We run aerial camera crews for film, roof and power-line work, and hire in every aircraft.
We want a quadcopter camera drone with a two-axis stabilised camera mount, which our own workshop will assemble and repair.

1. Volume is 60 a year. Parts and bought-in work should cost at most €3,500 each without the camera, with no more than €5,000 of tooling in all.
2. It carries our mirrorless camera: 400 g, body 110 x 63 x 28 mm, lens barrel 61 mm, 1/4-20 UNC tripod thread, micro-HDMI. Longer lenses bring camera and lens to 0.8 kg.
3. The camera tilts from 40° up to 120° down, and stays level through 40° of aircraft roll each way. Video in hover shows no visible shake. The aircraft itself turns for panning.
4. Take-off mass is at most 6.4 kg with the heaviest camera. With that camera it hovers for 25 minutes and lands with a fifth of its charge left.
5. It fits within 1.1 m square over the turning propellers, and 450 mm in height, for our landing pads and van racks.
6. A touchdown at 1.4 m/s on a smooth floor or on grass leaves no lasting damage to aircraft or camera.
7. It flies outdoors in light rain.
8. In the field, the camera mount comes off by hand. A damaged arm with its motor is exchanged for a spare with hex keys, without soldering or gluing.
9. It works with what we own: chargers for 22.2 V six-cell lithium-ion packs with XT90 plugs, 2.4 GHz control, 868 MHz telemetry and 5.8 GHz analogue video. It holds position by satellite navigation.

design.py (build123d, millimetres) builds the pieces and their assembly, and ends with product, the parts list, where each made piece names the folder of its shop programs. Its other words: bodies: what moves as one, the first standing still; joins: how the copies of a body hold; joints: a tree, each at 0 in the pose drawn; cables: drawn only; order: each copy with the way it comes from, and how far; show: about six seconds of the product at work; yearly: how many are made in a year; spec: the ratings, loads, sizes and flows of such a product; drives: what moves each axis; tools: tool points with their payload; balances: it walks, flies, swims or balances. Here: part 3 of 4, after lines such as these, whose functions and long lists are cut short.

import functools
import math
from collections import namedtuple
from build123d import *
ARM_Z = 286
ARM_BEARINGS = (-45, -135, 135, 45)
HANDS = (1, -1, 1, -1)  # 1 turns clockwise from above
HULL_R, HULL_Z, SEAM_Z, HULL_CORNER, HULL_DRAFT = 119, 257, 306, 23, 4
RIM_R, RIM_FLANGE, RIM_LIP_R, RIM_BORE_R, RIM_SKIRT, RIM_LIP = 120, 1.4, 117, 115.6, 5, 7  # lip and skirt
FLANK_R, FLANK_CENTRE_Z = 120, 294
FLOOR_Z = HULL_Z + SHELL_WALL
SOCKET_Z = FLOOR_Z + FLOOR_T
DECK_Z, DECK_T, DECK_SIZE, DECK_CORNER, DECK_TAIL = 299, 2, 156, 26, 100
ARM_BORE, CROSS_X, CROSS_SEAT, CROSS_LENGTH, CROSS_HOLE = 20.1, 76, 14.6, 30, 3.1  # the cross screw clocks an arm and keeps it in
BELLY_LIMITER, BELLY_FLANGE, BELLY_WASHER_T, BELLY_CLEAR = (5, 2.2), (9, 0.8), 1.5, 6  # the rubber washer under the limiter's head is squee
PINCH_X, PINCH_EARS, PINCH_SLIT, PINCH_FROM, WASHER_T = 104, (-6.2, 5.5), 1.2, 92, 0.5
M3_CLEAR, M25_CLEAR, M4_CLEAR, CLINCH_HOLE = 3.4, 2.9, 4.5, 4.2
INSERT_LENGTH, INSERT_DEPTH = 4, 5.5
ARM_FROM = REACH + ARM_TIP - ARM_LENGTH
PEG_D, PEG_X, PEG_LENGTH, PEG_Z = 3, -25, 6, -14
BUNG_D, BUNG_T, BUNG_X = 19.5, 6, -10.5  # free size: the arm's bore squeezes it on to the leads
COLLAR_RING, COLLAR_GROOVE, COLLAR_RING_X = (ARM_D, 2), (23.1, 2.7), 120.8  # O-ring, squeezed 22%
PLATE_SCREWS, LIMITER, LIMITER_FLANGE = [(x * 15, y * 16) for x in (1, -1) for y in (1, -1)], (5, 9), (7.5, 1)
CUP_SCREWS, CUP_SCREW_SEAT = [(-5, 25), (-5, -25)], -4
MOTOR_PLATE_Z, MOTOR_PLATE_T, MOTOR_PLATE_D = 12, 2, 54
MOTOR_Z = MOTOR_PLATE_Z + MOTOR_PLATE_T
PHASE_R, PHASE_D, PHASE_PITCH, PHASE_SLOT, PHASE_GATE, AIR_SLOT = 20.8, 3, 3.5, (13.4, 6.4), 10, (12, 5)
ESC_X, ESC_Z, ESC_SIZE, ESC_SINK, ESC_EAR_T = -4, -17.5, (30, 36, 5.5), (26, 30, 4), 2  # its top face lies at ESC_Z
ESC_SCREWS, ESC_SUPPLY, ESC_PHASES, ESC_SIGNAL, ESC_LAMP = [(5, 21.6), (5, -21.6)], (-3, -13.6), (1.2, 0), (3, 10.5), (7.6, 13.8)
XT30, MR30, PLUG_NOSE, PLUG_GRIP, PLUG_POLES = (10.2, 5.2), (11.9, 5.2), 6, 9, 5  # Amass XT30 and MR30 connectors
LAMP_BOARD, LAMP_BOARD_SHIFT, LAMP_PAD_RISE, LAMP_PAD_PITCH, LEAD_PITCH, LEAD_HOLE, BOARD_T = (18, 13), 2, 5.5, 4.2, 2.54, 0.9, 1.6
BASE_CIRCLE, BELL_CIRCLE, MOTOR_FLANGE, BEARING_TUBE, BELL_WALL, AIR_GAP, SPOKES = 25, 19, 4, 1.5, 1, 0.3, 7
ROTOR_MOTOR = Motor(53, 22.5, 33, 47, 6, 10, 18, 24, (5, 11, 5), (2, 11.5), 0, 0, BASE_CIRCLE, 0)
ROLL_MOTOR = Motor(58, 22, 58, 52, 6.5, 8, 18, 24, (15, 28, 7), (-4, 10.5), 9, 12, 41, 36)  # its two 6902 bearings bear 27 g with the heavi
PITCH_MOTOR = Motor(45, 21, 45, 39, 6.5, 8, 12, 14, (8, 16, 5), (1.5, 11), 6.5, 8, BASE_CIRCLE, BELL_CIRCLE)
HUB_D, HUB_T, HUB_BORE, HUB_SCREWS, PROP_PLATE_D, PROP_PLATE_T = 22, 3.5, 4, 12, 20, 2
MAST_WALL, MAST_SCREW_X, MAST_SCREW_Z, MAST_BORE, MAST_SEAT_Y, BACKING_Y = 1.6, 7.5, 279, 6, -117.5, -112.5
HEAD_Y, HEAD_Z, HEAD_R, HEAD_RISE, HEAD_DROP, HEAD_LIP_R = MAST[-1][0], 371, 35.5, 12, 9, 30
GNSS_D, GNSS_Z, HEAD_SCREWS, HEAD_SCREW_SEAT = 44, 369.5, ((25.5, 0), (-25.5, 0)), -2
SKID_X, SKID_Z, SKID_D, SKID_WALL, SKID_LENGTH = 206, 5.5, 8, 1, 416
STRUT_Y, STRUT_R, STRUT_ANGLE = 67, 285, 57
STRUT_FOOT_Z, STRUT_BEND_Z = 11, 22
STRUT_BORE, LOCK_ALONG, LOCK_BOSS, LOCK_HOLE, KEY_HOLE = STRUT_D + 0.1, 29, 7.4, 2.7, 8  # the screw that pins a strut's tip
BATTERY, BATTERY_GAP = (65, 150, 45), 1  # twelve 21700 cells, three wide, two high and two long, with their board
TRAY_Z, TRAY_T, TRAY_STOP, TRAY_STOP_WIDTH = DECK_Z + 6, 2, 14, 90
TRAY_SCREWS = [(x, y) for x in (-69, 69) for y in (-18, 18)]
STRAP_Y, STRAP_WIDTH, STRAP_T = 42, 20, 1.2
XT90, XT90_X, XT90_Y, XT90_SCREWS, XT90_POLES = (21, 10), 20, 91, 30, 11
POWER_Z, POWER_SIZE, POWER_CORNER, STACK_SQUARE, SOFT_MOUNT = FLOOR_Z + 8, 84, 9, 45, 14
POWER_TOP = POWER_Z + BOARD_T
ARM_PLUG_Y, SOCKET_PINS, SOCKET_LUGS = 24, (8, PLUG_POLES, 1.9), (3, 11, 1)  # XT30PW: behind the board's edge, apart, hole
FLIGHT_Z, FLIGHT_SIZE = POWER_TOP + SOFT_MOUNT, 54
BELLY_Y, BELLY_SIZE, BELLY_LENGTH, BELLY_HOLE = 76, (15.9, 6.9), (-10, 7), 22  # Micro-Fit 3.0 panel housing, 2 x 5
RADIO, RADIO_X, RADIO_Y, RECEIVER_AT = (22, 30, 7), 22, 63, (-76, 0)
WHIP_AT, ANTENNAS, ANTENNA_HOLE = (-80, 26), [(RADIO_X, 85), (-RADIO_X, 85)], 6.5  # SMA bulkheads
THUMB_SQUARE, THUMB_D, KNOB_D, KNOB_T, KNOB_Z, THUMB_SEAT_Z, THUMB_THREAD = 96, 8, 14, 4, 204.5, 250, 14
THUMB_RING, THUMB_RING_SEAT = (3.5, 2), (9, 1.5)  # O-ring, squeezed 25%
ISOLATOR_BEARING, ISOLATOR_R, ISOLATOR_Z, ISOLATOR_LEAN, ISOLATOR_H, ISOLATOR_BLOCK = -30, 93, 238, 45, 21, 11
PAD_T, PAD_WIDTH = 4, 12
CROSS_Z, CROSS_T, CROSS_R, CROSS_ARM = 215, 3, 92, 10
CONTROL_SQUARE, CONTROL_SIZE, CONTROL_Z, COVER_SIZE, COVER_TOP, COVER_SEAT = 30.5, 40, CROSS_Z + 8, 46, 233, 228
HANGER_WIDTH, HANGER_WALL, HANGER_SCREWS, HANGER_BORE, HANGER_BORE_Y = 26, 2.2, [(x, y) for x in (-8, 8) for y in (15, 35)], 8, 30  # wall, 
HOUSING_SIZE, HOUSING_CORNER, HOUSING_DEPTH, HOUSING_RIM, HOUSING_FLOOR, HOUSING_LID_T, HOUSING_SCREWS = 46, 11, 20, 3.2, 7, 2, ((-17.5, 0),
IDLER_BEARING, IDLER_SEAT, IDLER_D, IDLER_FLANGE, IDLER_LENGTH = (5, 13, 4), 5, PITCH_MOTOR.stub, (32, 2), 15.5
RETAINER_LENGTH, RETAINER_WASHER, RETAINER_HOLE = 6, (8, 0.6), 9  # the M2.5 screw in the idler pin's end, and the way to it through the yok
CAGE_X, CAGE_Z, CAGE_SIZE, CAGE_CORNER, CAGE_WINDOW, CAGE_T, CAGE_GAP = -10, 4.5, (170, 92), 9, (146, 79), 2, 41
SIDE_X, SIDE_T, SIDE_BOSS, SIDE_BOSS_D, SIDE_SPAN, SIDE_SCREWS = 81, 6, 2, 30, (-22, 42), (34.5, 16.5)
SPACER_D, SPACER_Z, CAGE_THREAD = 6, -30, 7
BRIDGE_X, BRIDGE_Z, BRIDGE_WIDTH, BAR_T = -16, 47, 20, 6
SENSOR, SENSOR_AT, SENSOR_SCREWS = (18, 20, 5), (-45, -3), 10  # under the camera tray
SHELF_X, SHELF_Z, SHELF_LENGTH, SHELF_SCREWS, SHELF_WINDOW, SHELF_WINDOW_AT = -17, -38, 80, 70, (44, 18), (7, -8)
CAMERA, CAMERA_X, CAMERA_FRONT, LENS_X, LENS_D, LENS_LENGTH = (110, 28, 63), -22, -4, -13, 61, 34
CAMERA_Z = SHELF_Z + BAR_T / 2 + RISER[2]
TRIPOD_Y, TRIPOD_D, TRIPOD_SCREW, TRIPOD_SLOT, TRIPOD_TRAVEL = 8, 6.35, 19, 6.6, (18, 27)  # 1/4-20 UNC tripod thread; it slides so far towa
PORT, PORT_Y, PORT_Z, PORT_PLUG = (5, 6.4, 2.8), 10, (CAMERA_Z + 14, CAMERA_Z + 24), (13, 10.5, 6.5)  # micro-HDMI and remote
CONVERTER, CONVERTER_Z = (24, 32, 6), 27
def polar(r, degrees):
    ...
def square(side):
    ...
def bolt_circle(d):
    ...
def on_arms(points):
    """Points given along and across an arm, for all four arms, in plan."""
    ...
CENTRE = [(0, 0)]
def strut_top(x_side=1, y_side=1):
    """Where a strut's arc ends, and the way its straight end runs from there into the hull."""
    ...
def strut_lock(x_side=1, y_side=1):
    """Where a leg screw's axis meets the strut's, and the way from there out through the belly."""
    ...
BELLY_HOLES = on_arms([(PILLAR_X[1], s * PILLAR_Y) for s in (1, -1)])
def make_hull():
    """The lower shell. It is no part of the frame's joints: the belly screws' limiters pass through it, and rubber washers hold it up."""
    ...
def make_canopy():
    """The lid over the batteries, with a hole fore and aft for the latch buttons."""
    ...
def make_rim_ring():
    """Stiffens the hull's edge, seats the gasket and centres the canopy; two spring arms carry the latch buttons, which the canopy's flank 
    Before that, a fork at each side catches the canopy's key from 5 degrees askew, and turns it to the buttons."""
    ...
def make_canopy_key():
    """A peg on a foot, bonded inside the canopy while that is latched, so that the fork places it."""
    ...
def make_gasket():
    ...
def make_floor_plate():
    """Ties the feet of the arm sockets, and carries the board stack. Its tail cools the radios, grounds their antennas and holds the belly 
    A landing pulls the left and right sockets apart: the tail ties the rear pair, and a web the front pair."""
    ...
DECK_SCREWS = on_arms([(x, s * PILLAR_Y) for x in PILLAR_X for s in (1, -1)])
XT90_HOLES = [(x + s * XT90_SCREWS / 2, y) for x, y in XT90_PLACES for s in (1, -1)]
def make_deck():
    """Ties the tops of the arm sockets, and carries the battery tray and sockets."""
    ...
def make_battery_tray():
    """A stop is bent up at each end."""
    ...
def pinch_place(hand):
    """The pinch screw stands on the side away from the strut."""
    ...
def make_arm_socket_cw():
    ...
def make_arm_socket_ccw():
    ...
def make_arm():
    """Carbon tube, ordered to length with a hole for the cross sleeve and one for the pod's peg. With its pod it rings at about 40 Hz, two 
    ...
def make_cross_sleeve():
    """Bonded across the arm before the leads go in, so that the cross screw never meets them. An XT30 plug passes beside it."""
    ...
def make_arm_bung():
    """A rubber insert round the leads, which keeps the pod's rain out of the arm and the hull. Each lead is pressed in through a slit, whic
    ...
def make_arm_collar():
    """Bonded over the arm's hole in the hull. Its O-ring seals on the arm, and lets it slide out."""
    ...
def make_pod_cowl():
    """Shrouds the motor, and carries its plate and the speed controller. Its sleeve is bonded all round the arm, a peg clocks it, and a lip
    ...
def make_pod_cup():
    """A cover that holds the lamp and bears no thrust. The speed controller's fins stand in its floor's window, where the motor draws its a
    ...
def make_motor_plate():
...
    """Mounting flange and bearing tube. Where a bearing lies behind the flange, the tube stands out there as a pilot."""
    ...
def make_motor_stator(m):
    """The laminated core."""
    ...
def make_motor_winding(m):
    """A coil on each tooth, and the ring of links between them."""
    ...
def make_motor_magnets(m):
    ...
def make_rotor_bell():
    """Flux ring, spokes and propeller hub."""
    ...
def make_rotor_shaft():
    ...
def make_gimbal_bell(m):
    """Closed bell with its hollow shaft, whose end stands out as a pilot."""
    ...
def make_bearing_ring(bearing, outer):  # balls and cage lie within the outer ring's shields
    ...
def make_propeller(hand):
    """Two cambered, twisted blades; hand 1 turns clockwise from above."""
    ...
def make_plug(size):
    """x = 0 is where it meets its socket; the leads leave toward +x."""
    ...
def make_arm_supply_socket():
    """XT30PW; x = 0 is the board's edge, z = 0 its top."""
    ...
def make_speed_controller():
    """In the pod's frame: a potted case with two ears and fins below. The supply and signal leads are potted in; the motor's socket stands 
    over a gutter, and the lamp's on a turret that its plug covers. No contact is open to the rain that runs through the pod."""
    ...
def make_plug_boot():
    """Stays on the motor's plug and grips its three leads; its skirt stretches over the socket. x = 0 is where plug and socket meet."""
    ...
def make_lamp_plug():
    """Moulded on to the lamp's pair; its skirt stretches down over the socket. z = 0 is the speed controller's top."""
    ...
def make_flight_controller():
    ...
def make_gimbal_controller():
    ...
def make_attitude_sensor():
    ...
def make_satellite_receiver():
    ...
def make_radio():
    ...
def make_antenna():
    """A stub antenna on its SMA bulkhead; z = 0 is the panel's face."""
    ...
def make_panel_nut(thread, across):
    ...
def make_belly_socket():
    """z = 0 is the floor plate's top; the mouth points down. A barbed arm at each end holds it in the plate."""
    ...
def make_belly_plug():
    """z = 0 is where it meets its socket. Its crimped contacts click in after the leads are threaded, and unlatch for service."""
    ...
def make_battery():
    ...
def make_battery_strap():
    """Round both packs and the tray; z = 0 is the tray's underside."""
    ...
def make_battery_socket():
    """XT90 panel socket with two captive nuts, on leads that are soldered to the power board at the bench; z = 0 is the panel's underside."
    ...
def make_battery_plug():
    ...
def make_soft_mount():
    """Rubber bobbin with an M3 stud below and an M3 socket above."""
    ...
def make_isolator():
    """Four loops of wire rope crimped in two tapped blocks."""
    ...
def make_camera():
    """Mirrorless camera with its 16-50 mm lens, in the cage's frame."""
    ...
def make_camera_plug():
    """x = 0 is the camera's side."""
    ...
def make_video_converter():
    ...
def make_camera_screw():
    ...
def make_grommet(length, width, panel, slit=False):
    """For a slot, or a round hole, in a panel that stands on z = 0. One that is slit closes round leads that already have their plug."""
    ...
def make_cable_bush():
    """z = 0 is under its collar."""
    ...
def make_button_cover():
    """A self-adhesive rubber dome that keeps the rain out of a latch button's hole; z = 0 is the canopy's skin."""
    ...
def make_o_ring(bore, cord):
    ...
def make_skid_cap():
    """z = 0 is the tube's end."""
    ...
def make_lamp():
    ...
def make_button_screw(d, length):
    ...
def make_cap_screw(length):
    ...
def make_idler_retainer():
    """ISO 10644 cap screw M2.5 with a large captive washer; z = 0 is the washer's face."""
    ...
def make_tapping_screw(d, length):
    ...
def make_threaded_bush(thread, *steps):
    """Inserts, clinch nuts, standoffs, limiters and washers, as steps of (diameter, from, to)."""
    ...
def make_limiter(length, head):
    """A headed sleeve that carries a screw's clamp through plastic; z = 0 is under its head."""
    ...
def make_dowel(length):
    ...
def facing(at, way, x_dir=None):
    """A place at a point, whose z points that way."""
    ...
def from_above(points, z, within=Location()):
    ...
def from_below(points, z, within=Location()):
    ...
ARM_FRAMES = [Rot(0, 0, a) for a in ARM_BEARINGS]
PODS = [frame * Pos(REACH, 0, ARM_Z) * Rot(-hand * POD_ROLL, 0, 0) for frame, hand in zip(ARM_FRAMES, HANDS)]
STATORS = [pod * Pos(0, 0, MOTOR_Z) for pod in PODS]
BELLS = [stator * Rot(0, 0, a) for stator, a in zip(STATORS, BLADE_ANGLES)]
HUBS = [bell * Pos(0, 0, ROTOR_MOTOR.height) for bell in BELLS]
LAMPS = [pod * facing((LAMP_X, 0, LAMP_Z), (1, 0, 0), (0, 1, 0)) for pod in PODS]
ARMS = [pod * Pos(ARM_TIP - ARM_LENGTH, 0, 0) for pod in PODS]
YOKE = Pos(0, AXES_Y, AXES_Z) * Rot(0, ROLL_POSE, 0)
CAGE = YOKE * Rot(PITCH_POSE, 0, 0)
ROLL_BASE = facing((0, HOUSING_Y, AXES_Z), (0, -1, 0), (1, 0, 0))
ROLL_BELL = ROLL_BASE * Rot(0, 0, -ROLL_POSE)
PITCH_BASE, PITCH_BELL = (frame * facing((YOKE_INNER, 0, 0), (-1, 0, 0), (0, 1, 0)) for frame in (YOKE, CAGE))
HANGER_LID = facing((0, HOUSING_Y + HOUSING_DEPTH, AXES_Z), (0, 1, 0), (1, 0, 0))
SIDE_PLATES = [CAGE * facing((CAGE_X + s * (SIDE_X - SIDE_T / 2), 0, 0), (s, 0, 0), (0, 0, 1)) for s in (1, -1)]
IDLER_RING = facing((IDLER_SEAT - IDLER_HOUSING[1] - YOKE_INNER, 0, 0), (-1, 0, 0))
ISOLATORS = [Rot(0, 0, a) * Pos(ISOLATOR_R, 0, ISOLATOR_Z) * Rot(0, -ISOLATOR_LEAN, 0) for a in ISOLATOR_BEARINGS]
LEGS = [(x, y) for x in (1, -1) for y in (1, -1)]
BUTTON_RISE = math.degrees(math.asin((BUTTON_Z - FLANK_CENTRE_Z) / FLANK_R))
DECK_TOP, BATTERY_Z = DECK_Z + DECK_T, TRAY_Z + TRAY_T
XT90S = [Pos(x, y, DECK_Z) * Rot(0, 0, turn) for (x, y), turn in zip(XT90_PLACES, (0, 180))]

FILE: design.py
PHASE_GROMMET = Pos(PHASE_R, 0, MOTOR_PLATE_Z) * Rot(0, 0, 90)
QUADRANTS = [tuple(math.copysign(1, c) for c in polar(1, a)) for a in ARM_BEARINGS]
LOCKS = [facing(*strut_lock(x, y)) * Pos(0, 0, LOCK_BOSS) for x, y in QUADRANTS]
CROSSES = [arm * Pos(CROSS_X - ARM_FROM, 0, CROSS_SEAT) for arm in ARMS]
PINCHES = [frame * Pos(*pinch_place(hand), ARM_Z) for frame, hand in zip(ARM_FRAMES, HANDS)]
SUPPLIES = [Pos(x * POWER_SIZE / 2, y * ARM_PLUG_Y, POWER_TOP) * Rot(0, 0, 90 - 90 * x) for x, y in QUADRANTS]
PLUG_LEVEL, PLATE_SEAT = ESC_Z + XT30[1] / 2, MOTOR_PLATE_Z - LIMITER[1]
MOTOR_PLUGS = [pod * Pos(*ESC_PHASES, PLUG_LEVEL) for pod in PODS]
BELLY = Pos(0, BELLY_Y, SOCKET_Z)
LID_HOLES = [(x, -z) for x, z in HOUSING_SCREWS]
BELLY_SEAT = FLOOR_Z - BELLY_LIMITER[1]
ROLL_BASE_SEATS = from_below(bolt_circle(ROLL_MOTOR.base_circle), -HOUSING_FLOOR, ROLL_BASE)
ROLL_BELL_SEATS = from_above(bolt_circle(ROLL_MOTOR.bell_circle), ROLL_MOTOR.height + HOUSING_FLOOR, ROLL_BELL)

AT = {
    "Floor plate": [Pos(0, 0, FLOOR_Z)],
    "Stack standoff": from_above(square(STACK_SQUARE), FLOOR_Z),
    "Arm socket CW": ARM_FRAMES[::2],
    "Arm socket CCW": ARM_FRAMES[1::2],
    "Deck insert": from_above(DECK_SCREWS, DECK_Z),
    "Belly insert": from_below(BELLY_HOLES, SOCKET_Z),
    "Thumb insert": from_below(on_arms([(THUMB_SQUARE / math.sqrt(2), 0)]), SOCKET_Z),
    "Leg insert": LOCKS,
    "Leg screw": LOCKS,
    "Belly washer": from_below(BELLY_HOLES, HULL_Z),
    "Belly limiter": from_below(BELLY_HOLES, BELLY_SEAT),
    "Belly screw": from_below(BELLY_HOLES, BELLY_SEAT - BELLY_FLANGE[1]),
    "Front arm": ARMS[:2],
    "Rear arm": ARMS[2:],
    "Arm collar": ARM_FRAMES,
    "Collar O-ring": [frame * facing((COLLAR_RING_X, 0, ARM_Z), (1, 0, 0)) for frame in ARM_FRAMES],
    "Cross sleeve": [arm * Pos(CROSS_X - ARM_FROM, 0, 0) for arm in ARMS],
    "Cross insert": CROSSES,
    "Cross screw": CROSSES,
    "Pinch insert": [pinch * Pos(0, 0, PINCH_EARS[0]) * Rot(180, 0, 0) for pinch in PINCHES],
    "Pinch washer": [pinch * Pos(0, 0, PINCH_EARS[1]) for pinch in PINCHES],
    "Pinch screw": [pinch * Pos(0, 0, PINCH_EARS[1] + WASHER_T) for pinch in PINCHES],
    "Arm bung": [pod * facing((BUNG_X, 0, 0), (1, 0, 0), (0, 1, 0)) for pod in PODS],
    "Pod peg": [pod * Pos(PEG_X, 0, PEG_Z) for pod in PODS],
    "Deck": [Pos(0, 0, DECK_Z)],
    "Deck screw": from_above(DECK_SCREWS, DECK_TOP),
    "Tray standoff": from_above(TRAY_SCREWS, DECK_Z),
    "Battery tray": [Pos(0, 0, TRAY_Z)],
    "Tray screw": from_above(TRAY_SCREWS, BATTERY_Z),
    "Battery": from_above([(s * (BATTERY[0] + BATTERY_GAP) / 2, 0) for s in (1, -1)], BATTERY_Z),
    "Battery strap": from_above([(0, STRAP_Y), (0, -STRAP_Y)], TRAY_Z),
    "Battery socket": XT90S,
    "Battery plug": XT90S,
    "Socket screw": from_above(XT90_HOLES, DECK_TOP),
    "Gasket": [Pos(0, 0, SEAM_Z + RIM_FLANGE)],
    "Button cover": [Pos(0, 0, FLANK_CENTRE_Z) * Rot(s * (90 - BUTTON_RISE), 0, 0) * Pos(0, 0, FLANK_R) for s in (1, -1)],
    "Canopy key": [Rot(0, 0, turn) for turn in (0, 180)],
    "Power board": [Pos(0, 0, POWER_Z)],
    "Arm supply socket": SUPPLIES,
    "Arm supply plug": [supply * Pos(PLUG_NOSE, 0, XT30[1] / 2) for supply in SUPPLIES],
    "Soft mount": from_above(square(STACK_SQUARE), POWER_TOP),
    "Flight controller": [Pos(0, 0, FLIGHT_Z)],
    "Controller screw": from_above(square(STACK_SQUARE), FLIGHT_Z + BOARD_T),
    "Radio receiver": [Pos(*RECEIVER_AT, FLOOR_Z)],
    "Video transmitter": [Pos(RADIO_X, RADIO_Y, SOCKET_Z)],
    "Telemetry radio": [Pos(-RADIO_X, RADIO_Y, SOCKET_Z)],
    "Antenna": from_below(ANTENNAS, HULL_Z),
    "Antenna nut": from_above(ANTENNAS, SOCKET_Z),
    "Belly socket": [BELLY],
    "Belly plug": [BELLY * Pos(0, 0, BELLY_LENGTH[0])],
    "Mast lid": [HEAD_AT],
    "Head screw": from_below(HEAD_SCREWS, HEAD_SCREW_SEAT, HEAD_AT),
    "Satellite receiver": [Pos(0, HEAD_Y, GNSS_Z)],
    "Mast insert": [facing((x, MAST_SEAT_Y, MAST_SCREW_Z), (0, 1, 0)) for x in MAST_SCREWS],
    "Mast screw": [facing((x, BACKING_Y, MAST_SCREW_Z), (0, 1, 0)) for x in MAST_SCREWS],
    "Pod cowl": PODS,
    "Pod cup": PODS,
    "Cup insert": [p for pod in PODS for p in from_below(CUP_SCREWS, 0, pod)],
    "Cup screw": [p for pod in PODS for p in from_below(CUP_SCREWS, CUP_SCREW_SEAT, pod)],
    "Limiter": [p for pod in PODS for p in from_below(PLATE_SCREWS, PLATE_SEAT, pod)],
    "Pod screw, thread lock": [p for pod in PODS for p in from_below(PLATE_SCREWS, PLATE_SEAT - LIMITER_FLANGE[1], pod)],
    "Motor plate": [pod * Pos(0, 0, MOTOR_PLATE_Z) for pod in PODS],
    "Clinch nut": [p for pod in PODS for p in from_above(PLATE_SCREWS, MOTOR_Z, pod)],
    "Motor grommet": [pod * PHASE_GROMMET for pod in PODS],
    "Motor screw, thread lock": [p for pod in PODS for p in from_below(bolt_circle(BASE_CIRCLE), MOTOR_PLATE_Z, pod)],
    "Speed controller": PODS,
    "Speed controller screw": [p for pod in PODS for p in from_below(ESC_SCREWS, ESC_Z - ESC_EAR_T, pod)],
    "Motor plug": MOTOR_PLUGS,
    "Motor plug boot": MOTOR_PLUGS,
    "Lamp plug": [pod * Pos(*ESC_LAMP, ESC_Z) for pod in PODS],
    "Lamp": LAMPS,
    "Lamp bezel": LAMPS,
    "Lamp board": [lamp * Pos(0, 0, -BOARD_T) for lamp in LAMPS],
    "Rotor motor bearing outer ring": [p * Pos(0, 0, z) for p in STATORS for z in ROTOR_MOTOR.seats],
    "Rotor motor bearing inner ring": [p * Pos(0, 0, z) for p in BELLS for z in ROTOR_MOTOR.seats],
    "Propeller CW": HUBS[::2],
    "Propeller CCW": HUBS[1::2],
    "Propeller plate": [hub * Pos(0, 0, HUB_T) for hub in HUBS],
    "Propeller screw, thread lock": [p for hub in HUBS for p in from_above(HUB_HOLES, HUB_T + PROP_PLATE_T, hub)],
    "Strut": [Pos(x * SKID_X, y * STRUT_Y, STRUT_FOOT_Z) * Rot(0, 0, 90 - 90 * x) for x, y in LEGS],
    "Tee": [Pos(x * SKID_X, y * STRUT_Y, SKID_Z) for x, y in LEGS],
    "Skid": [Pos(x * SKID_X, 0, SKID_Z) for x in (1, -1)],
    "Skid cap": [facing((x * SKID_X, y * SKID_LENGTH / 2, SKID_Z), (0, y, 0)) for x, y in LEGS],
    "Thumb screw": from_above(square(THUMB_SQUARE), THUMB_SEAT_Z),
    "Thumb screw O-ring": from_above(square(THUMB_SQUARE), HULL_Z - THUMB_RING_SEAT[1] / 2),
    "Isolator": ISOLATORS,
    "Isolator screw": [p * Rot(turn, 0, 0) * Pos(0, 0, ISOLATOR_H / 2 + PAD_T) for turn in (0, 180) for p in ISOLATORS],
    "Isolator bracket": [Rot(0, 0, a) for a in ISOLATOR_BEARINGS],
    "Bracket insert": from_below(BRACKET_HOLES, CROSS_Z + CROSS_T),
    "Bracket screw": from_below(BRACKET_HOLES, CROSS_Z),
    "Isolator plate": [Pos(0, 0, CROSS_Z)],
    "Gimbal standoff": from_above(square(CONTROL_SQUARE), CROSS_Z),
    "Gimbal controller": [Pos(0, 0, CONTROL_Z)],
    "Cover screw": from_above(square(CONTROL_SQUARE), COVER_SEAT),
    "Hanger insert": from_above(HANGER_SCREWS, CROSS_Z) + from_above(LID_HOLES, 0, HANGER_LID),
    "Hanger screw": from_above(HANGER_SCREWS, CROSS_Z + CROSS_T),
    "Hanger grommet": [Pos(0, HANGER_BORE_Y, CROSS_Z)],
    "Hanger lid": [HANGER_LID],
    "Lid screw": from_above(LID_HOLES, HOUSING_LID_T, HANGER_LID),
    "Roll motor bearing outer ring": [ROLL_BASE * Pos(0, 0, z) for z in ROLL_MOTOR.seats],
    "Roll motor bearing inner ring": [ROLL_BELL * Pos(0, 0, z) for z in ROLL_MOTOR.seats],

    "Pitch motor bearing outer ring": [PITCH_BASE * Pos(0, 0, z) for z in PITCH_MOTOR.seats],
    "Pitch motor bearing inner ring": [PITCH_BELL * Pos(0, 0, z) for z in PITCH_MOTOR.seats],
    "Roll limiter": ROLL_BASE_SEATS + ROLL_BELL_SEATS,
    "Roll base screw": [seat * Pos(0, 0, LIMITER_FLANGE[1]) for seat in ROLL_BASE_SEATS],
    "Roll bell screw, thread lock": [seat * Pos(0, 0, LIMITER_FLANGE[1]) for seat in ROLL_BELL_SEATS],
    "Pitch base screw": from_below(bolt_circle(BASE_CIRCLE), -PAD_T, PITCH_BASE),
    "Pitch bell screw, thread lock": from_below(bolt_circle(BELL_CIRCLE), 0, SIDE_PLATES[0]),
    "Pitch stop screw": from_below(IDLER_HOLES[:1], -IDLER_FLANGE[1], SIDE_PLATES[1]),
    "Idler screw": from_below(IDLER_HOLES[1:], -IDLER_FLANGE[1], SIDE_PLATES[1]),
    "Idler housing": [YOKE * IDLER_RING * Pos(0, 0, IDLER_SEAT)],
    "Idler bearing outer ring": [YOKE * IDLER_RING],
    "Idler bearing inner ring": [CAGE * IDLER_RING],
    "Idler pin": SIDE_PLATES[1:],
    "Idler retainer, thread lock": from_above(CENTRE, IDLER_LENGTH, SIDE_PLATES[1]),
    "Cable bush": SIDE_PLATES[:1],
    "Cage frame": [CAGE * facing((0, -CAGE_GAP / 2, 0), (0, -1, 0), (1, 0, 0))],
    "Cage back": [CAGE * facing((0, CAGE_GAP / 2 + CAGE_T, 0), (0, -1, 0), (1, 0, 0))],
    "Side plate": SIDE_PLATES,
    "Cage spacer": [CAGE * Pos(CAGE_X + s * SIDE_X, 0, SPACER_Z) for s in (1, -1)],
    "Cage bridge": from_below([(BRIDGE_X, 0)], BRIDGE_Z + BAR_T / 2, CAGE),
    "Camera tray": [CAGE * Pos(SHELF_X, 0, SHELF_Z - BAR_T / 2)],
    "Cage screw": [CAGE * facing((x, s * (CAGE_GAP / 2 + CAGE_T), z), (0, s, 0)) for s in (-1, 1) for x, z in CAGE_SCREWS],
    "Attitude sensor": from_above([SENSOR_AT], SHELF_Z - BAR_T / 2, CAGE),
    "Sensor screw": from_above(SENSOR_HOLES, SHELF_Z + BAR_T / 2, CAGE * Pos(*SENSOR_AT)),
    "Camera riser": from_above([(LENS_X, TRIPOD_Y)], SHELF_Z + BAR_T / 2, CAGE),
    "Camera screw": from_below([(LENS_X, TRIPOD_Y)], SHELF_Z - BAR_T / 2, CAGE),
    "Video converter": [SIDE_PLATES[0] * Pos(CONVERTER_Z, 0, 0)],
    "Video plug": [CAGE * Pos(CAMERA_X + CAMERA[0] / 2, PORT_Y, PORT_Z[0])],
    "Shutter plug": [CAGE * Pos(CAMERA_X + CAMERA[0] / 2, PORT_Y, PORT_Z[1])],
}


def copies(name, piece):
    return [place * piece for place in AT[name]]


def at_each(places, piece):
    return [place * piece for place in places]


if __name__ == "__main__":
    m3x6, m3x8, insert = make_button_screw(3, 6), make_button_screw(3, 8), make_threaded_bush(3, (4, -INSERT_LENGTH, 0))
    arm, radio, standoff = make_arm(), make_radio(), make_threaded_bush(3, (CLINCH_HOLE, 0, 8))
    m3x12, camera_plug = make_button_screw(3, 12), make_camera_plug()
    assembly = Compound(children=[
        make_hull(),  # Hull-1
        make_canopy(),  # Canopy-1
        *copies("Button cover", make_button_cover()),  # Button cover
        *copies("Canopy key", make_canopy_key()),  # Canopy key
        make_rim_ring(),  # Rim ring-1
        *copies("Gasket", make_gasket()),  # Gasket
        *copies("Floor plate", make_floor_plate()),  # Floor plate
        *copies("Stack standoff", standoff),  # Stack standoff
        *copies("Arm socket CW", make_arm_socket_cw()),  # Arm socket CW
        *copies("Arm socket CCW", make_arm_socket_ccw()),  # Arm socket CCW
        *copies("Deck insert", insert),  # Deck insert
        *copies("Belly insert", insert),  # Belly insert
        *copies("Thumb insert", make_threaded_bush(4, (5, -6, 0))),  # Thumb insert
        *copies("Leg insert", make_threaded_bush(2.5, (3.5, -INSERT_LENGTH, 0))),  # Leg insert
        *copies("Leg screw", make_button_screw(2.5, 10)),  # Leg screw
        *copies("Belly washer", make_threaded_bush(BELLY_LIMITER[0], (BELLY_FLANGE[0], 0, BELLY_WASHER_T))),  # Belly washer
        *copies("Belly limiter", make_limiter(BELLY_LIMITER[1], BELLY_FLANGE)),  # Belly limiter
        *copies("Belly screw", m3x8),  # Belly screw
        *copies("Front arm", arm),  # Front arm
        *copies("Rear arm", arm),  # Rear arm
        *copies("Arm collar", make_arm_collar()),  # Arm collar
        *copies("Collar O-ring", make_o_ring(*COLLAR_RING)),  # Collar O-ring
        *copies("Cross sleeve", make_cross_sleeve()),  # Cross sleeve
        *copies("Cross insert", insert),  # Cross insert
        *copies("Cross screw", make_button_screw(3, CROSS_LENGTH)),  # Cross screw
        *copies("Pinch insert", insert),  # Pinch insert
        *copies("Pinch washer", make_threaded_bush(3.2, (7, 0, WASHER_T))),  # Pinch washer
        *copies("Pinch screw", m3x12),  # Pinch screw
        *copies("Arm bung", make_arm_bung()),  # Arm bung
        *copies("Pod peg", make_dowel(PEG_LENGTH)),  # Pod peg
        *copies("Deck", make_deck()),  # Deck
        *copies("Deck screw", m3x6),  # Deck screw
        *copies("Tray standoff", make_threaded_bush(3, (CLINCH_HOLE, 0, 6))),  # Tray standoff
        *copies("Battery tray", make_battery_tray()),  # Battery tray
        *copies("Tray screw", m3x6),  # Tray screw
        *copies("Battery", make_battery()),  # Battery
        *copies("Battery strap", make_battery_strap()),  # Battery strap
        *copies("Battery socket", make_battery_socket()),  # Battery socket
        *copies("Battery plug", make_battery_plug()),  # Battery plug
        *copies("Socket screw", m3x6),  # Socket screw
        *copies("Power board", make_power_board()),  # Power board
        *copies("Arm supply socket", make_arm_supply_socket()),  # Arm supply socket
        *copies("Arm supply plug", make_plug(XT30)),  # Arm supply plug
        *copies("Soft mount", make_soft_mount()),  # Soft mount
        *copies("Flight controller", make_flight_controller()),  # Flight controller
        *copies("Controller screw", m3x6),  # Controller screw
        *copies("Radio receiver", radio),  # Radio receiver
        *copies("Video transmitter", radio),  # Video transmitter
        *copies("Telemetry radio", radio),  # Telemetry radio
        *copies("Antenna", make_antenna()),  # Antenna
        *copies("Antenna nut", make_panel_nut(6.35, 8)),  # Antenna nut
        *copies("Belly socket", make_belly_socket()),  # Belly socket
        *copies("Belly plug", make_belly_plug()),  # Belly plug
        make_mast(),  # Mast-1
        *copies("Mast lid", make_mast_lid()),  # Mast lid
        *copies("Head screw", make_tapping_screw(2.2, 6.5)),  # Head screw
        make_mast_backing(),  # Mast backing-1
        *copies("Satellite receiver", make_satellite_receiver()),  # Satellite receiver
        *copies("Mast insert", insert),  # Mast insert
        *copies("Mast screw", make_button_screw(3, 10)),  # Mast screw
        *copies("Pod cowl", make_pod_cowl()),  # Pod cowl
        *copies("Pod cup", make_pod_cup()),  # Pod cup
        *copies("Cup insert", insert),  # Cup insert
        *copies("Cup screw", m3x8),  # Cup screw
        *copies("Limiter", make_limiter(LIMITER[1], LIMITER_FLANGE)),  # Limiter
        *copies("Pod screw, thread lock", make_button_screw(3, 14)),  # Pod screw, thread lock
        *copies("Motor plate", make_motor_plate()),  # Motor plate
        *copies("Clinch nut", make_threaded_bush(3, (CLINCH_HOLE, -0.9, 0), (6.3, 0, 1.5))),  # Clinch nut
        *copies("Motor grommet", make_grommet(*PHASE_SLOT, MOTOR_PLATE_T, slit=True)),  # Motor grommet
        *copies("Motor screw, thread lock", m3x6),  # Motor screw, thread lock
        *copies("Speed controller", make_speed_controller()),  # Speed controller
        *copies("Speed controller screw", make_tapping_screw(2.9, 9.5)),  # Speed controller screw
        *copies("Motor plug", make_plug(MR30)),  # Motor plug
        *copies("Motor plug boot", make_plug_boot()),  # Motor plug boot
        *copies("Lamp plug", make_lamp_plug()),  # Lamp plug
        *copies("Lamp", make_lamp()),  # Lamp
        *copies("Lamp bezel", make_lamp_bezel()),  # Lamp bezel
        *copies("Lamp board", make_lamp_board()),  # Lamp board
        *at_each(STATORS, make_motor_base(ROTOR_MOTOR)),  # Rotor motor base
        *at_each(STATORS, make_motor_stator(ROTOR_MOTOR)),  # Rotor motor stator
        *at_each(STATORS, make_motor_winding(ROTOR_MOTOR)),  # Rotor motor winding
        *at_each(BELLS, make_rotor_bell()),  # Rotor motor bell
        *at_each(BELLS, make_motor_magnets(ROTOR_MOTOR)),  # Rotor motor magnets
        *at_each(BELLS, make_rotor_shaft()),  # Rotor motor shaft
        *copies("Rotor motor bearing outer ring", make_bearing_ring(ROTOR_MOTOR.bearing, True)),  # Rotor motor bearing outer ring
        *copies("Rotor motor bearing inner ring", make_bearing_ring(ROTOR_MOTOR.bearing, False)),  # Rotor motor bearing inner ring
        *copies("Propeller CW", make_propeller(1)),  # Propeller CW
        *copies("Propeller CCW", make_propeller(-1)),  # Propeller CCW
        *copies("Propeller plate", make_propeller_plate()),  # Propeller plate
        *copies("Propeller screw, thread lock", make_cap_screw(10)),  # Propeller screw, thread lock
        *copies("Strut", make_strut()),  # Strut
        *copies("Tee", make_tee()),  # Tee
        *copies("Skid", make_skid()),  # Skid
        *copies("Skid cap", make_skid_cap()),  # Skid cap
        make_gimbal_mount(),  # Gimbal mount-1
        *copies("Thumb screw", make_thumb_screw()),  # Thumb screw
        *copies("Thumb screw O-ring", make_o_ring(*THUMB_RING)),  # Thumb screw O-ring
        *copies("Isolator", make_isolator()),  # Isolator
        *copies("Isolator screw", m3x8),  # Isolator screw
        *copies("Isolator bracket", make_isolator_bracket()),  # Isolator bracket
        *copies("Bracket insert", insert),  # Bracket insert
        *copies("Bracket screw", m3x8),  # Bracket screw
        *copies("Isolator plate", make_isolator_plate()),  # Isolator plate
        *copies("Gimbal standoff", standoff),  # Gimbal standoff
        *copies("Gimbal controller", make_gimbal_controller()),  # Gimbal controller
        make_controller_cover(),  # Controller cover-1
        *copies("Cover screw", make_button_screw(3, 10)),  # Cover screw
        make_hanger(),  # Hanger-1
        *copies("Hanger insert", insert),  # Hanger insert
        *copies("Hanger screw", m3x8),  # Hanger screw
        *copies("Hanger grommet", make_grommet(HANGER_BORE, HANGER_BORE, CROSS_T)),  # Hanger grommet
        *copies("Hanger lid", make_hanger_lid()),  # Hanger lid
        *copies("Lid screw", m3x6),  # Lid screw
        ROLL_BASE * make_motor_base(ROLL_MOTOR),  # Roll motor base-1
        ROLL_BASE * make_motor_stator(ROLL_MOTOR),  # Roll motor stator-1
        ROLL_BASE * make_motor_winding(ROLL_MOTOR),  # Roll motor winding-1
        ROLL_BELL * make_gimbal_bell(ROLL_MOTOR),  # Roll motor bell-1
        ROLL_BELL * make_motor_magnets(ROLL_MOTOR),  # Roll motor magnets-1
        PITCH_BASE * make_motor_base(PITCH_MOTOR),  # Pitch motor base-1
        PITCH_BASE * make_motor_stator(PITCH_MOTOR),  # Pitch motor stator-1
        PITCH_BASE * make_motor_winding(PITCH_MOTOR),  # Pitch motor winding-1
        PITCH_BELL * make_gimbal_bell(PITCH_MOTOR),  # Pitch motor bell-1
        PITCH_BELL * make_motor_magnets(PITCH_MOTOR),  # Pitch motor magnets-1
        *copies("Roll motor bearing outer ring", make_bearing_ring(ROLL_MOTOR.bearing, True)),  # Roll motor bearing outer ring
        *copies("Roll motor bearing inner ring", make_bearing_ring(ROLL_MOTOR.bearing, False)),  # Roll motor bearing inner ring
        *copies("Pitch motor bearing outer ring", make_bearing_ring(PITCH_MOTOR.bearing, True)),  # Pitch motor bearing outer ring
        *copies("Pitch motor bearing inner ring", make_bearing_ring(PITCH_MOTOR.bearing, False)),  # Pitch motor bearing inner ring
        *copies("Roll limiter", make_limiter(HOUSING_FLOOR, LIMITER_FLANGE)),  # Roll limiter
        *copies("Roll base screw", m3x12),  # Roll base screw
        *copies("Roll bell screw, thread lock", m3x12),  # Roll bell screw, thread lock
        *copies("Pitch base screw", m3x8),  # Pitch base screw
        *copies("Pitch bell screw, thread lock", m3x12),  # Pitch bell screw, thread lock
        YOKE * make_yoke(),  # Yoke-1
        *copies("Pitch stop screw", make_cap_screw(14)),  # Pitch stop screw
        *copies("Idler screw", m3x8),  # Idler screw
        *copies("Idler housing", make_idler_housing()),  # Idler housing
        *copies("Idler bearing outer ring", make_bearing_ring(IDLER_BEARING, True)),  # Idler bearing outer ring
        *copies("Idler bearing inner ring", make_bearing_ring(IDLER_BEARING, False)),  # Idler bearing inner ring
        *copies("Idler pin", make_idler_pin()),  # Idler pin
        *copies("Idler retainer, thread lock", make_idler_retainer()),  # Idler retainer, thread lock
        *copies("Cable bush", make_cable_bush()),  # Cable bush
        *copies("Cage frame", make_cage_frame()),  # Cage frame
        *copies("Cage back", make_cage_back()),  # Cage back
        *copies("Side plate", make_side_plate()),  # Side plate
        *copies("Cage spacer", make_cage_spacer()),  # Cage spacer
        *copies("Cage bridge", make_cage_bridge()),  # Cage bridge
        *copies("Camera tray", make_camera_tray()),  # Camera tray
        *copies("Cage screw", make_button_screw(2.5, 8)),  # Cage screw
        *copies("Attitude sensor", make_attitude_sensor()),  # Attitude sensor
        *copies("Sensor screw", make_button_screw(2.5, 10)),  # Sensor screw
        *copies("Camera riser", make_camera_riser()),  # Camera riser
        CAGE * make_camera(),  # Camera-1
        *copies("Camera screw", make_camera_screw()),  # Camera screw
        *copies("Video converter", make_video_converter()),  # Video converter
        *copies("Video plug", camera_plug),  # Video plug
        *copies("Shutter plug", camera_plug),  # Shutter plug
    ])


# ---------------------------------------------------------------- pieces

def made(name, material, finish, folder=None, **more):
    return {name: {"folder": folder or name.lower().replace(" ", "_"), "material": material, "finish": finish, **more}}


def standard(bought, *names, **more):
    return {name: {"bought": bought, **more} for name in names}


def unit(name, bought, grams, finish, material, **more):
    return {name: {"bought": bought, "grams": grams, "finish": finish, "material": material, **more}}


def threads(points, z0, z1, d=3, pitch=0.5, male=False):
    return [{"male": male, "d": d, "pitch": pitch, "from": [x, y, z0], "to": [x, y, z1]} for x, y in points]


def motor_pieces(name, m, bought, grams, bell_holes):
    base, stator, winding, bell, magnets, outer, inner = grams
    return {**unit(f"{name} motor base", bought, base, "aluminium" if m.bore else BLACK, "aluminium", threads=threads(bolt_circle(m.base_circle), 0, MOTOR_FLANGE)),
            **unit(f"{name} motor stator", bought, stator, "#7f8f5a paint", "steel"),
            **unit(f"{name} motor winding", bought, winding, "copper", "copper"),
            **unit(f"{name} motor bell", bought, bell, BLACK, "aluminium", threads=bell_holes),
            **unit(f"{name} motor magnets", bought, magnets, "nickel", "steel"),
            **unit(f"{name} motor bearing outer ring", bought, outer, "steel", "steel"),
            **unit(f"{name} motor bearing inner ring", bought, inner, "steel", "steel")}


BLACK, CARBON, NYLON, ORANGE = "#1e1e1f anodised", "#1b1b1c paint", "#262626 plastic", "#ff4208 paint"
PLATE, BAR, SPRING_TUBE, SLEEVE_TUBE = "aluminium 6061-T6", "aluminium 7075-T6", "alloy steel 42CrMo4", "stainless steel 304"
ARM_TUBE = "carbon tube 20 x 18, roll-wrapped twill"
ROTOR_UNIT = "brushless outrunner motor 4710, 330 rpm/V, 22.2 V, 650 W"
ROLL_UNIT = "brushless gimbal motor 5208, 12 V, 15 mm hollow shaft on two 6902 bearings, with magnetic encoder"
PITCH_UNIT = "brushless gimbal motor 4008, 12 V, hollow shaft, with magnetic encoder"

PIECES = {
    **made("Hull", "PC", CARBON), **made("Canopy", "PC", CARBON), **made("Gasket", "foam", "black foam"),
    **{k: v for name in ("Rim ring", "Canopy key", "Arm socket CW", "Arm socket CCW", "Arm collar", "Mast", "Mast lid", "Mast backing", "Pod cowl", "Lamp bezel", "Tee", "Gimbal mount",
                         "Isolator bracket", "Controller cover", "Hanger", "Hanger lid", "Yoke", "Camera riser") for k, v in made(name, "PA12", NYLON).items()},
    **made("Pod cup", "PA12", ORANGE),
    **{k: v for name in ("Floor plate", "Deck", "Motor plate", "Propeller plate", "Isolator plate", "Cage frame", "Cage back", "Side plate", "Cage bridge", "Camera tray", "Cage spacer")
       for k, v in made(name, PLATE, BLACK).items()},
    **made("Battery tray", "aluminium 5052-H32", BLACK),
    **made("Strut", SPRING_TUBE, CARBON), **made("Skid", PLATE, "aluminium"), **made("Cross sleeve", SLEEVE_TUBE, "stainless steel"),
    **made("Thumb screw", BAR, BLACK, threads=threads(CENTRE, THUMB_THREAD, 2, 4, 0.7, True)), **made("Idler housing", PLATE, "aluminium"),
    **made("Idler pin", BAR, BLACK, threads=threads(CENTRE, IDLER_LENGTH, IDLER_LENGTH - CAGE_THREAD, 2.5, 0.45)),
    **made("Power board", "FR4", "green"), **made("Lamp board", "FR4", "green"),
    **motor_pieces("Rotor", ROTOR_MOTOR, ROTOR_UNIT, (10, 66, 45, 20, 17, 1.3, 0.6), threads(HUB_HOLES, ROTOR_MOTOR.height, ROTOR_MOTOR.height - 5)),
    **unit("Rotor motor shaft", ROTOR_UNIT, 4, "stainless steel", "steel"),
    **motor_pieces("Roll", ROLL_MOTOR, ROLL_UNIT, (28, 50, 28, 48, 16, 11, 5), threads(bolt_circle(ROLL_MOTOR.bell_circle), ROLL_MOTOR.height, ROLL_MOTOR.height - MOTOR_FLANGE)),
    **motor_pieces("Pitch", PITCH_MOTOR, PITCH_UNIT, (14, 33, 19, 24, 11, 2.7, 1.3), threads(bolt_circle(BELL_CIRCLE), PITCH_MOTOR.height, PITCH_MOTOR.height - MOTOR_FLANGE)),
    **standard("BEARING 695", "Idler bearing outer ring", "Idler bearing inner ring"),
    **unit("Idler retainer, thread lock", "ISO 10644 cap screw M2.5x6 with a captive 8 mm washer", 0.7, "blackened steel", "stainless steel",
           threads=threads(CENTRE, 0, RETAINER_WASHER[1] - RETAINER_LENGTH, 2.5, 0.45, True)),
    **unit("Propeller CW", "carbon propeller 18 x 6.1 inch, clockwise", 30, "#8c8c8e paint", "carbon fibre"),
    **unit("Propeller CCW", "carbon propeller 18 x 6.1 inch, anticlockwise", 30, "#8c8c8e paint", "carbon fibre"),
    **unit("Front arm", ARM_TUBE, 28, ORANGE, "carbon fibre"), **unit("Rear arm", ARM_TUBE, 28, CARBON, "carbon fibre"),
    **unit("Speed controller", "brushless speed controller 6S 40 A, waterproof, potted with its supply and signal leads, with heat sink, 680 uF capacitor, DShot input with direction command, 5 V output and current limit", 21, "black plastic", "aluminium"),
    **unit("Arm supply socket", "XT30PW board socket 30 A", 1.6, "yellow plastic", "PA6"),
    **unit("Arm supply plug", "XT30 plug 30 A", 1, "yellow plastic", "PA6"),
    **unit("Motor plug", "MR30 three-pole plug 30 A", 1.4, "yellow plastic", "PA6"),
    **unit("Motor plug boot", "silicone sealing boot for an MR30 plug", 0.6, "black rubber", "silicone"),
    **unit("Lamp plug", "sealed two-pole plug IP67, 1 A, with a rubber skirt", 0.3, "black rubber", "rubber EPDM"),
    **unit("Limiter", "headed compression limiter for M3, 5 x 10", 0.4, "aluminium", "aluminium"),
    **unit("Roll limiter", "headed compression limiter for M3, 5 x 8", 0.3, "aluminium", "aluminium"),
    **unit("Belly limiter", "headed compression limiter for M3, 5 x 3, with a 9 mm head", 0.2, BLACK, "aluminium"),
    **unit("Belly washer", "rubber washer 5 x 9 x 1.5", 0.1, "black rubber", "rubber EPDM"),
    **unit("Battery", "lithium-ion battery pack 6S2P 21700, 22.2 V 10 Ah 60 A, with protection board and thermistor", 1000, "#3a4a66 plastic", "plastic"),
    **unit("Battery strap", "hook-and-loop battery strap 20 x 400", 8, "#b02020 fabric", "fabric"),
    **unit("Battery socket", "XT90 panel socket 90 A", 9, "yellow plastic", "PA6", threads=threads([(s * XT90_SCREWS / 2, 0) for s in (1, -1)], 0, -5)),
    **unit("Battery plug", "XT90-S anti-spark plug 90 A", 9, "yellow plastic", "PA6"),
    **unit("Flight controller", "flight controller board 5 V 2 W, with DShot outputs, gyroscopes, accelerometers and barometer", 24, "#16324f plastic", "FR4"),
    **unit("Soft mount", "rubber vibration mount M3, 7 x 14, stud and socket", 1.5, "#c03030 rubber", "steel",
           threads=threads(CENTRE, 0, -6, male=True) + threads(CENTRE, SOFT_MOUNT, SOFT_MOUNT - 5.5)),
    **unit("Radio receiver", "2.4 GHz control receiver 5 V", 9, "black plastic", "plastic"),
    **unit("Video transmitter", "5.8 GHz video transmitter 7-26 V 2 W, with thermal pad", 12, "#b02020 paint", "aluminium"),
    **unit("Telemetry radio", "868 MHz telemetry radio module 5 V", 10, "#606468 paint", "aluminium"),
    **unit("Satellite receiver", "GNSS receiver with patch antenna and compass 5 V", 18, "#b9a27c plastic", "FR4"),
    **unit("Antenna", "stub antenna with SMA bulkhead", 6, "black plastic", "brass", threads=threads(CENTRE, 0, -7, 6.35, 0.706, True)),
    **unit("Antenna nut", "SMA panel nut 1/4-36", 0.4, "brass", "brass", threads=threads(CENTRE, 0, 2, 6.35, 0.706)),
    **unit("Belly socket", "Micro-Fit 10-way snap-in panel socket, 5 A", 3, "black plastic", "PA6"),
    **unit("Belly plug", "Micro-Fit 10-way latching plug with crimp contacts, 5 A", 2, "black plastic", "PA6"),
    **unit("Gimbal controller", "two-axis brushless gimbal controller board 12 V, 1.5 A a motor", 10, "#16324f plastic", "FR4"),
    **unit("Attitude sensor", "six-axis I2C inertial sensor in its case", 4, "black plastic", "plastic", threads=threads(SENSOR_HOLES, 0, -SENSOR[2], 2.5, 0.45)),
    **unit("Isolator", "compact wire-rope isolator, 21 high, M3", 5, "stainless steel", "stainless steel",
           threads=threads(CENTRE, ISOLATOR_H / 2, ISOLATOR_H / 2 - 4) + threads(CENTRE, -ISOLATOR_H / 2, 4 - ISOLATOR_H / 2)),
    **unit("Camera", "mirrorless camera with 16-50 mm lens", 400, "#1e1e1e plastic", "plastic", threads=threads([(LENS_X, TRIPOD_Y)], CAMERA_Z, CAMERA_Z + 5.5, TRIPOD_D, 1.27)),
    **unit("Camera screw", "camera screw 1/4-20 UNC x 3/4", 7, "blackened steel", "stainless steel", threads=threads(CENTRE, 0, -TRIPOD_SCREW, TRIPOD_D, 1.27, True)),
    **unit("Video converter", "HDMI to composite video converter with shutter output, 12 V 1.5 W", 10, "black plastic", "plastic"),
    **unit("Video plug", "micro-HDMI plug", 1.5, "black plastic", "plastic"), **unit("Shutter plug", "camera remote plug", 1.5, "black plastic", "plastic"),
    **unit("Button cover", "self-adhesive rubber button dome 25 mm", 0.4, "#1b1b1c rubber", "rubber EPDM"),
    **unit("Skid cap", "rubber end cap for 8 mm tube", 0.4, "#c8281a rubber", "rubber EPDM"),
    **unit("Arm bung", "three-hole slit rubber sealing insert for an 18 mm bore", 2, "black rubber", "rubber EPDM"),
    **unit("Motor grommet", "slit oval rubber grommet 13 x 6", 0.2, "black rubber", "rubber EPDM"),
    **unit("Hanger grommet", "rubber grommet for an 8 mm hole", 0.2, "black rubber", "rubber EPDM"),
    **unit("Cable bush", "nylon cable bush for an 8 mm hole", 0.15, "black plastic", "PA6"),
    **standard("LED 5", "Lamp", finish="clear"),
    **standard("INSERT M3x4", "Deck insert", "Belly insert", "Cross insert", "Pinch insert", "Cup insert", "Mast insert", "Bracket insert", "Hanger insert"),
    **standard("INSERT M2.5x4", "Leg insert"),
    **standard("INSERT M4x6", "Thumb insert"),
    **standard("CLINCH M3", "Clinch nut"),
    **standard("STANDOFF M3x6", "Tray standoff"),
    **standard("STANDOFF M3x8", "Stack standoff", "Gimbal standoff"),
    **standard("ORING 3.5x2", "Thumb screw O-ring"),
    **standard("ORING 20x2", "Collar O-ring"),
    **standard("ISO2338 3x6", "Pod peg"),
    **standard("ISO7089 M3", "Pinch washer"),
    # Screws are blackened stainless. Machine screws that aren't named for thread lock have a nylon locking patch, since the liquid crazes polycarbonate
    **standard("TAPPING 2.2x6.5", "Head screw", finish="blackened steel"),
    **standard("TAPPING 2.9x9.5", "Speed controller screw", finish="blackened steel"),
    **standard("ISO4762 M3x14", "Pitch stop screw", finish="blackened steel"),  # but this one is alloy steel, class 12.9
    **standard("ISO4762 M3x10", "Propeller screw, thread lock", finish="blackened steel"),
    **standard("ISO7380 M3x6", "Deck screw", "Tray screw", "Socket screw", "Controller screw", "Motor screw, thread lock", "Lid screw", finish="blackened steel"),
    **standard("ISO7380 M3x8", "Belly screw", "Isolator screw", "Bracket screw", "Hanger screw", "Idler screw", "Cup screw", "Pitch base screw", finish="blackened steel"),
    **standard("ISO7380 M3x10", "Mast screw", "Cover screw", finish="blackened steel"),
    **standard("ISO7380 M3x12", "Roll base screw", "Roll bell screw, thread lock", "Pitch bell screw, thread lock", "Pinch screw", finish="blackened steel"),
    **standard("ISO7380 M3x14", "Pod screw, thread lock", finish="blackened steel"),
    **standard("ISO7380 M3x30", "Cross screw", finish="blackened steel"),
    **standard("ISO7380 M2.5x8", "Cage screw", finish="blackened steel"),
    **standard("ISO7380 M2.5x10", "Leg screw", "Sensor screw", finish="blackened steel"),
}
for name, places, z in (("Side plate", SIDE_SCREWS, SIDE_T / 2), ("Cage bridge", [0], BAR_T / 2), ("Camera tray", SHELF_HOLES, BAR_T / 2), ("Cage spacer", [0], 0)):
    PIECES[name]["threads"] = [{"male": False, "d": 2.5, "pitch": 0.45, "from": [x, s * CAGE_GAP / 2, z], "to": [x, s * (CAGE_GAP / 2 - CAGE_THREAD), z]} for x in places for s in (1, -1)]
PIECES["Side plate"]["threads"] += threads(IDLER_HOLES, 0, SIDE_T + SIDE_BOSS)


# ---------------------------------------------------------------- bodies, joins and order

def named(name, part=0, parts=1):
    """The names of a piece's copies, or of one of so many equal shares of them."""
    each = len(AT[name]) // parts
    return [f"{name}-{part * each + k + 1}" for k in range(each)]


def handed(name, k):
    return f"{name} {'CW' if HANDS[k] > 0 else 'CCW'}-{k // 2 + 1}"


def arm_name(k):
    return f"{'Front' if k < 2 else 'Rear'} arm-{k % 2 + 1}"


def point(place, *p):
    return (place * Pos(*p)).position


def way(place, *v):
    return point(place, *v) - place.position


def put(copy, direction, travel):
    return {"put": copy if isinstance(copy, list) else [copy], "from": list(direction), "travel": travel}


def drive_in(name, part=0, parts=1, travel=20, sense=1):
    """A step for each copy, which comes in along its own z."""
    return [put(copy, way(AT[name][int(copy.rpartition("-")[2]) - 1], 0, 0, sense), travel) for copy in named(name, part, parts)]


def group(name, first, *steps):
    return {"group": name, "steps": [{"put": first if isinstance(first, list) else [first]}, *steps]}


def fixed_parts(name, k=1):
    return [f"{name} motor {part}-{k}" for part in ("base", "stator", "winding")] + [f"{name} motor bearing outer ring-{n}" for n in (2 * k - 1, 2 * k)]


def moving_parts(name, k=1):
    parts = ("bell", "magnets", "shaft") if name == "Rotor" else ("bell", "magnets")
    return [f"{name} motor {part}-{k}" for part in parts] + [f"{name} motor bearing inner ring-{n}" for n in (2 * k - 1, 2 * k)]


def whole_motor(name, k=1):
    return fixed_parts(name, k) + moving_parts(name, k)


ROTORS = ("rotor front left", "rotor front right", "rotor rear right", "rotor rear left")
ABOVE, BELOW, FRONT, BEHIND = (0, 0, 1), (0, 0, -1), (0, -1, 0), (0, 1, 0)

BODIES = {
    "frame": ["Hull-1"],  # with the canopy, which unlatches, and the gimbal's base, which sways a little on its isolators
    **{rotor: moving_parts("Rotor", k + 1) + [handed("Propeller", k), f"Propeller plate-{k + 1}"] + named("Propeller screw, thread lock", k, 4) for k, rotor in enumerate(ROTORS)},
    "yoke": ["Yoke-1", "Idler housing-1", "Idler bearing outer ring-1"] + moving_parts("Roll") + fixed_parts("Pitch")
            + named("Roll limiter", 1, 2) + named("Roll bell screw, thread lock") + named("Pitch base screw"),
    "cage": ["Camera-1"] + moving_parts("Pitch")
            + [c for name in ("Cage frame", "Cage back", "Side plate", "Cage spacer", "Cage bridge", "Camera tray", "Cage screw", "Attitude sensor", "Sensor screw", "Camera riser", "Camera screw", "Pitch bell screw, thread lock",
                              "Pitch stop screw", "Idler screw", "Idler pin", "Idler retainer, thread lock", "Idler bearing inner ring", "Cable bush", "Video converter", "Video plug", "Shutter plug") for c in named(name)],
}


def joined(copies_, to, how):
    return [[copy, to, how] for copy in copies_]


SOCKET_INSERTS = ("Deck insert", "Belly insert", "Thumb insert", "Leg insert", "Cross insert", "Pinch insert")

JOINS = [
    *joined(["Rim ring-1", "Mast backing-1", *named("Arm collar")], "Hull-1", "glue"), ["Gasket-1", "Rim ring-1", "glue"],
    ["Canopy-1", "Rim ring-1", "snap"], *joined(named("Button cover") + named("Canopy key"), "Canopy-1", "glue"),
    ["Radio receiver-1", "Hull-1", "glue"], ["Satellite receiver-1", "Mast-1", "glue"], ["Video converter-1", "Side plate-1", "glue"],  # double-sided tape, which peels off
    *joined(["Video transmitter-1", "Telemetry radio-1"], "Floor plate-1", "glue"),  # adhesive thermal pads, which peel off
    *joined(named("Stack standoff"), "Floor plate-1", "press"), *joined(named("Tray standoff"), "Deck-1", "press"),  # self-clinching
    *joined(named("Gimbal standoff"), "Isolator plate-1", "press"),  # self-clinching
    *joined(named("Mast insert"), "Mast-1", "press"), *joined(named("Hanger insert"), "Hanger-1", "press"),  # knurled inserts, melted in
    ["Belly socket-1", "Floor plate-1", "snap"], *joined(named("Arm supply socket"), "Power board-1", "solder"),
    ["Belly plug-1", "Belly socket-1", "press"], *[[f"Battery plug-{k}", f"Battery socket-{k}", "press"] for k in (1, 2)],  # a latch and spring contacts, parted by hand
    *joined(["Video plug-1", "Shutter plug-1"], "Camera-1", "press"),  # spring contacts, parted by hand
    *[[strap, held, "tie"] for strap in named("Battery strap") for held in (*named("Battery"), "Battery tray-1")],  # drawn through a buckle and closed by hook and loop
    ["Idler housing-1", "Yoke-1", "glue"], ["Idler bearing outer ring-1", "Idler housing-1", "press"],
    *joined(named("Roll limiter", 0, 2), "Hanger-1", "glue"), *joined(named("Roll limiter", 1, 2), "Yoke-1", "glue"),
    ["Hanger grommet-1", "Isolator plate-1", "snap"], ["Cable bush-1", "Side plate-1", "glue"],
]

for k in range(4):
    n, socket, skid = k + 1, handed("Arm socket", k), f"Skid-{k // 2 + 1}"
    JOINS += [
        *joined([copy for name in SOCKET_INSERTS for copy in named(name, k, 4)], socket, "press"),  # knurled inserts, melted in
        *joined(named("Cup insert", k, 4), f"Pod cowl-{n}", "press"),  # knurled inserts, melted in
        *joined(named("Bracket insert", k, 4), f"Isolator bracket-{n}", "press"),  # knurled inserts, melted in
        [arm_name(k), socket, "clamp"], [f"Cross sleeve-{n}", arm_name(k), "glue"], [f"Arm bung-{n}", arm_name(k), "press"], *joined([arm_name(k), f"Pod peg-{n}", *named("Limiter", k, 4)], f"Pod cowl-{n}", "glue"),
        *joined(named("Clinch nut", k, 4), f"Motor plate-{n}", "press"), [f"Motor grommet-{n}", f"Motor plate-{n}", "snap"],
        [f"Motor plug boot-{n}", f"Motor plug-{n}", "press"],
        *joined([f"Motor plug-{n}", f"Lamp plug-{n}"], f"Speed controller-{n}", "press"), [f"Arm supply plug-{n}", f"Arm supply socket-{n}", "press"],  # spring contacts, parted by hand
        [f"Lamp bezel-{n}", f"Pod cup-{n}", "glue"], [f"Lamp-{n}", f"Lamp bezel-{n}", "glue"], [f"Lamp-{n}", f"Lamp board-{n}", "solder"],
        *joined([f"Strut-{n}", skid], f"Tee-{n}", "glue"), [f"Skid cap-{n}", skid, "press"],
    ]


def socket_steps(k):
    n, out = k + 1, way(PODS[k], 1, 0, 0)
    return [group(f"socket {n}", handed("Arm socket", k), *[step for name in SOCKET_INSERTS for step in drive_in(name, k, 4)]), put(f"@socket {n}", ABOVE, 60),
            *[step for j in (2 * k + 1, 2 * k + 2) for step in (group(f"limiter {j}", f"Belly limiter-{j}", put(f"Belly washer-{j}", ABOVE, 10)), put(f"@limiter {j}", BELOW, 10))], *drive_in("Belly screw", k, 4),
            group(f"collar {n}", f"Arm collar-{n}", put(f"Collar O-ring-{n}", out, 15)), put(f"@collar {n}", out, 20)]


def arm_steps(k):
    """An arm is built with its pod and leads at the bench, and slides in or out as one. The speed controller's leads go down it past the cross sleeve, plugs first, and the bung closes round them."""
    n, up, out = k + 1, way(PODS[k], 0, 0, 1), way(PODS[k], 1, 0, 0)
    from_under = lambda copy, *moves: {"put": [copy], "path": [list(move) for move in (*moves, up * -45)]}
    return [group(f"motor {n}", f"Motor plate-{n}", *drive_in("Clinch nut", k, 4), put(whole_motor("Rotor", n), up, 20), *drive_in("Motor screw, thread lock", k, 4), *drive_in("Motor grommet", k, 4, sense=-1)),
            group(f"motor plug {n}", f"Motor plug-{n}", put(f"Motor plug boot-{n}", out, 20)),
            group(f"lamp {n}", f"Lamp board-{n}", put(f"Lamp-{n}", out, 10)),
            group(f"cup {n}", f"Pod cup-{n}", put(f"Lamp bezel-{n}", out, 15), {"put": [f"@lamp {n}"], "path": [list(out * -12), list(up * 40)]}),
            group(f"cowl {n}", f"Pod cowl-{n}", *drive_in("Cup insert", k, 4), *drive_in("Limiter", k, 4, 30)),
            group(f"arm {n}", arm_name(k), *drive_in("Cross sleeve", k, 4, 25), put(f"@cowl {n}", out, 50), put(f"Pod peg-{n}", -up, 15), put(f"@motor {n}", up, 30), *drive_in("Pod screw, thread lock", k, 4, 40),
                  from_under(f"Arm bung-{n}", out * 10), put(f"Speed controller-{n}", -up, 30), *drive_in("Speed controller screw", k, 4),
                  from_under(f"@motor plug {n}", out * 16.5), from_under(f"Lamp plug-{n}", up * 5, out * 8),
                  put(f"@cup {n}", -up, 35), *drive_in("Cup screw", k, 4, 40)),
            put(f"@arm {n}", out, 80), *drive_in("Cross screw", k, 4, 40), *drive_in("Pinch washer", k, 4), *drive_in("Pinch screw", k, 4),
            {"put": [f"Arm supply plug-{n}"], "path": [list(way(SUPPLIES[k], *move)) for move in ((7, 0, 0), (0, 0, 10), (-12, 0, 0), (0, 0, 35))]}]


def leg_steps(k):
    return [group(f"leg {k + 1}", f"Skid-{k + 1}", *[put(tee, (0, y, 0), SKID_LENGTH / 2) for tee, y in zip(named("Tee", k, 2), (1, -1))], *drive_in("Skid cap", k, 2), *drive_in("Strut", k, 2)),
            put(f"@leg {k + 1}", -strut_top(1 - 2 * k)[1], 50)]


def cage_screws(frame, on_side_plates):
    """A step for those screws of the front (0) or back frame that go into the side plates, or for the others."""
    return [step for step, (_, z) in zip(drive_in("Cage screw", frame, 2), CAGE_SCREWS) if (z in SIDE_SCREWS) == on_side_plates]


# The side plates go onto their motor and pin first and the frames close the cage after, so that a straight driver reaches every screw
GIMBAL_STEPS = [
    group("pitch side", whole_motor("Pitch"), *drive_in("Side plate", 0, 2, sense=-1), *drive_in("Pitch bell screw, thread lock"), *drive_in("Cable bush", sense=-1), *drive_in("Video converter", sense=-1)),
    group("idler side", "Side plate-2", *drive_in("Idler pin", sense=-1), *drive_in("Idler screw"), *drive_in("Pitch stop screw")),
    group("idler", "Idler housing-1", put(["Idler bearing outer ring-1", "Idler bearing inner ring-1"], way(YOKE, -1, 0, 0), 20)),
    group("yoke", "Yoke-1", *drive_in("Roll limiter", 1, 2), put("@idler", way(YOKE, 1, 0, 0), 20), put("@idler side", way(YOKE, 1, 0, 0), 20), *drive_in("Idler retainer, thread lock"),
          put("@pitch side", way(YOKE, -1, 0, 0), 20), *drive_in("Pitch base screw")),
    group("tray", "Camera tray-1", put("Attitude sensor-1", way(CAGE, 0, 0, -1), 20), *drive_in("Sensor screw")),
    group("back", "Cage back-1", put(named("Cage spacer") + ["Cage bridge-1"], way(CAGE, 0, -1, 0), 20), put("@tray", way(CAGE, 0, -1, 0), 30), *cage_screws(1, False)),
    group("cross", "Isolator plate-1", *drive_in("Gimbal standoff", sense=-1), *drive_in("Hanger grommet")),
    *[group(f"bracket {k + 1}", f"Isolator bracket-{k + 1}", *drive_in("Bracket insert", k, 4)) for k in range(4)],
    group("mount", "Gimbal mount-1", *drive_in("Isolator", sense=-1), *drive_in("Isolator screw", 0, 2),
          *[put(f"@bracket {k + 1}", way(ISOLATORS[k], 0, 0, -1), 20) for k in range(4)], *drive_in("Isolator screw", 1, 2)),
    group("gimbal", "Hanger-1", *drive_in("Hanger insert"), *drive_in("Roll limiter", 0, 2), put(whole_motor("Roll"), FRONT, 30), *drive_in("Roll base screw"),
          put("@yoke", FRONT, 40), *drive_in("Roll bell screw, thread lock"),
          put("@back", way(CAGE, 0, 0, -1), 110), *cage_screws(1, True), put("Cage frame-1", way(CAGE, 0, -1, 0), 20), *drive_in("Cage screw", 0, 2),
          put("Camera riser-1", way(CAGE, 0, -1, 0), 50), put("Camera-1", way(CAGE, 0, -1, 0), 70), *drive_in("Camera screw", travel=25), put(["Video plug-1", "Shutter plug-1"], way(CAGE, 1, 0, 0), 10), *drive_in("Hanger lid"), *drive_in("Lid screw"),
          put("@cross", ABOVE, 20), *drive_in("Hanger screw"), put("Gimbal controller-1", ABOVE, 20), put("Controller cover-1", ABOVE, 20), *drive_in("Cover screw"),
          put("@mount", ABOVE, 40), *drive_in("Bracket screw"), *drive_in("Thumb screw O-ring")),
    put("@gimbal", BELOW, 30), *drive_in("Thumb screw", sense=-1, travel=30), put("Belly plug-1", BELOW, 15),
]
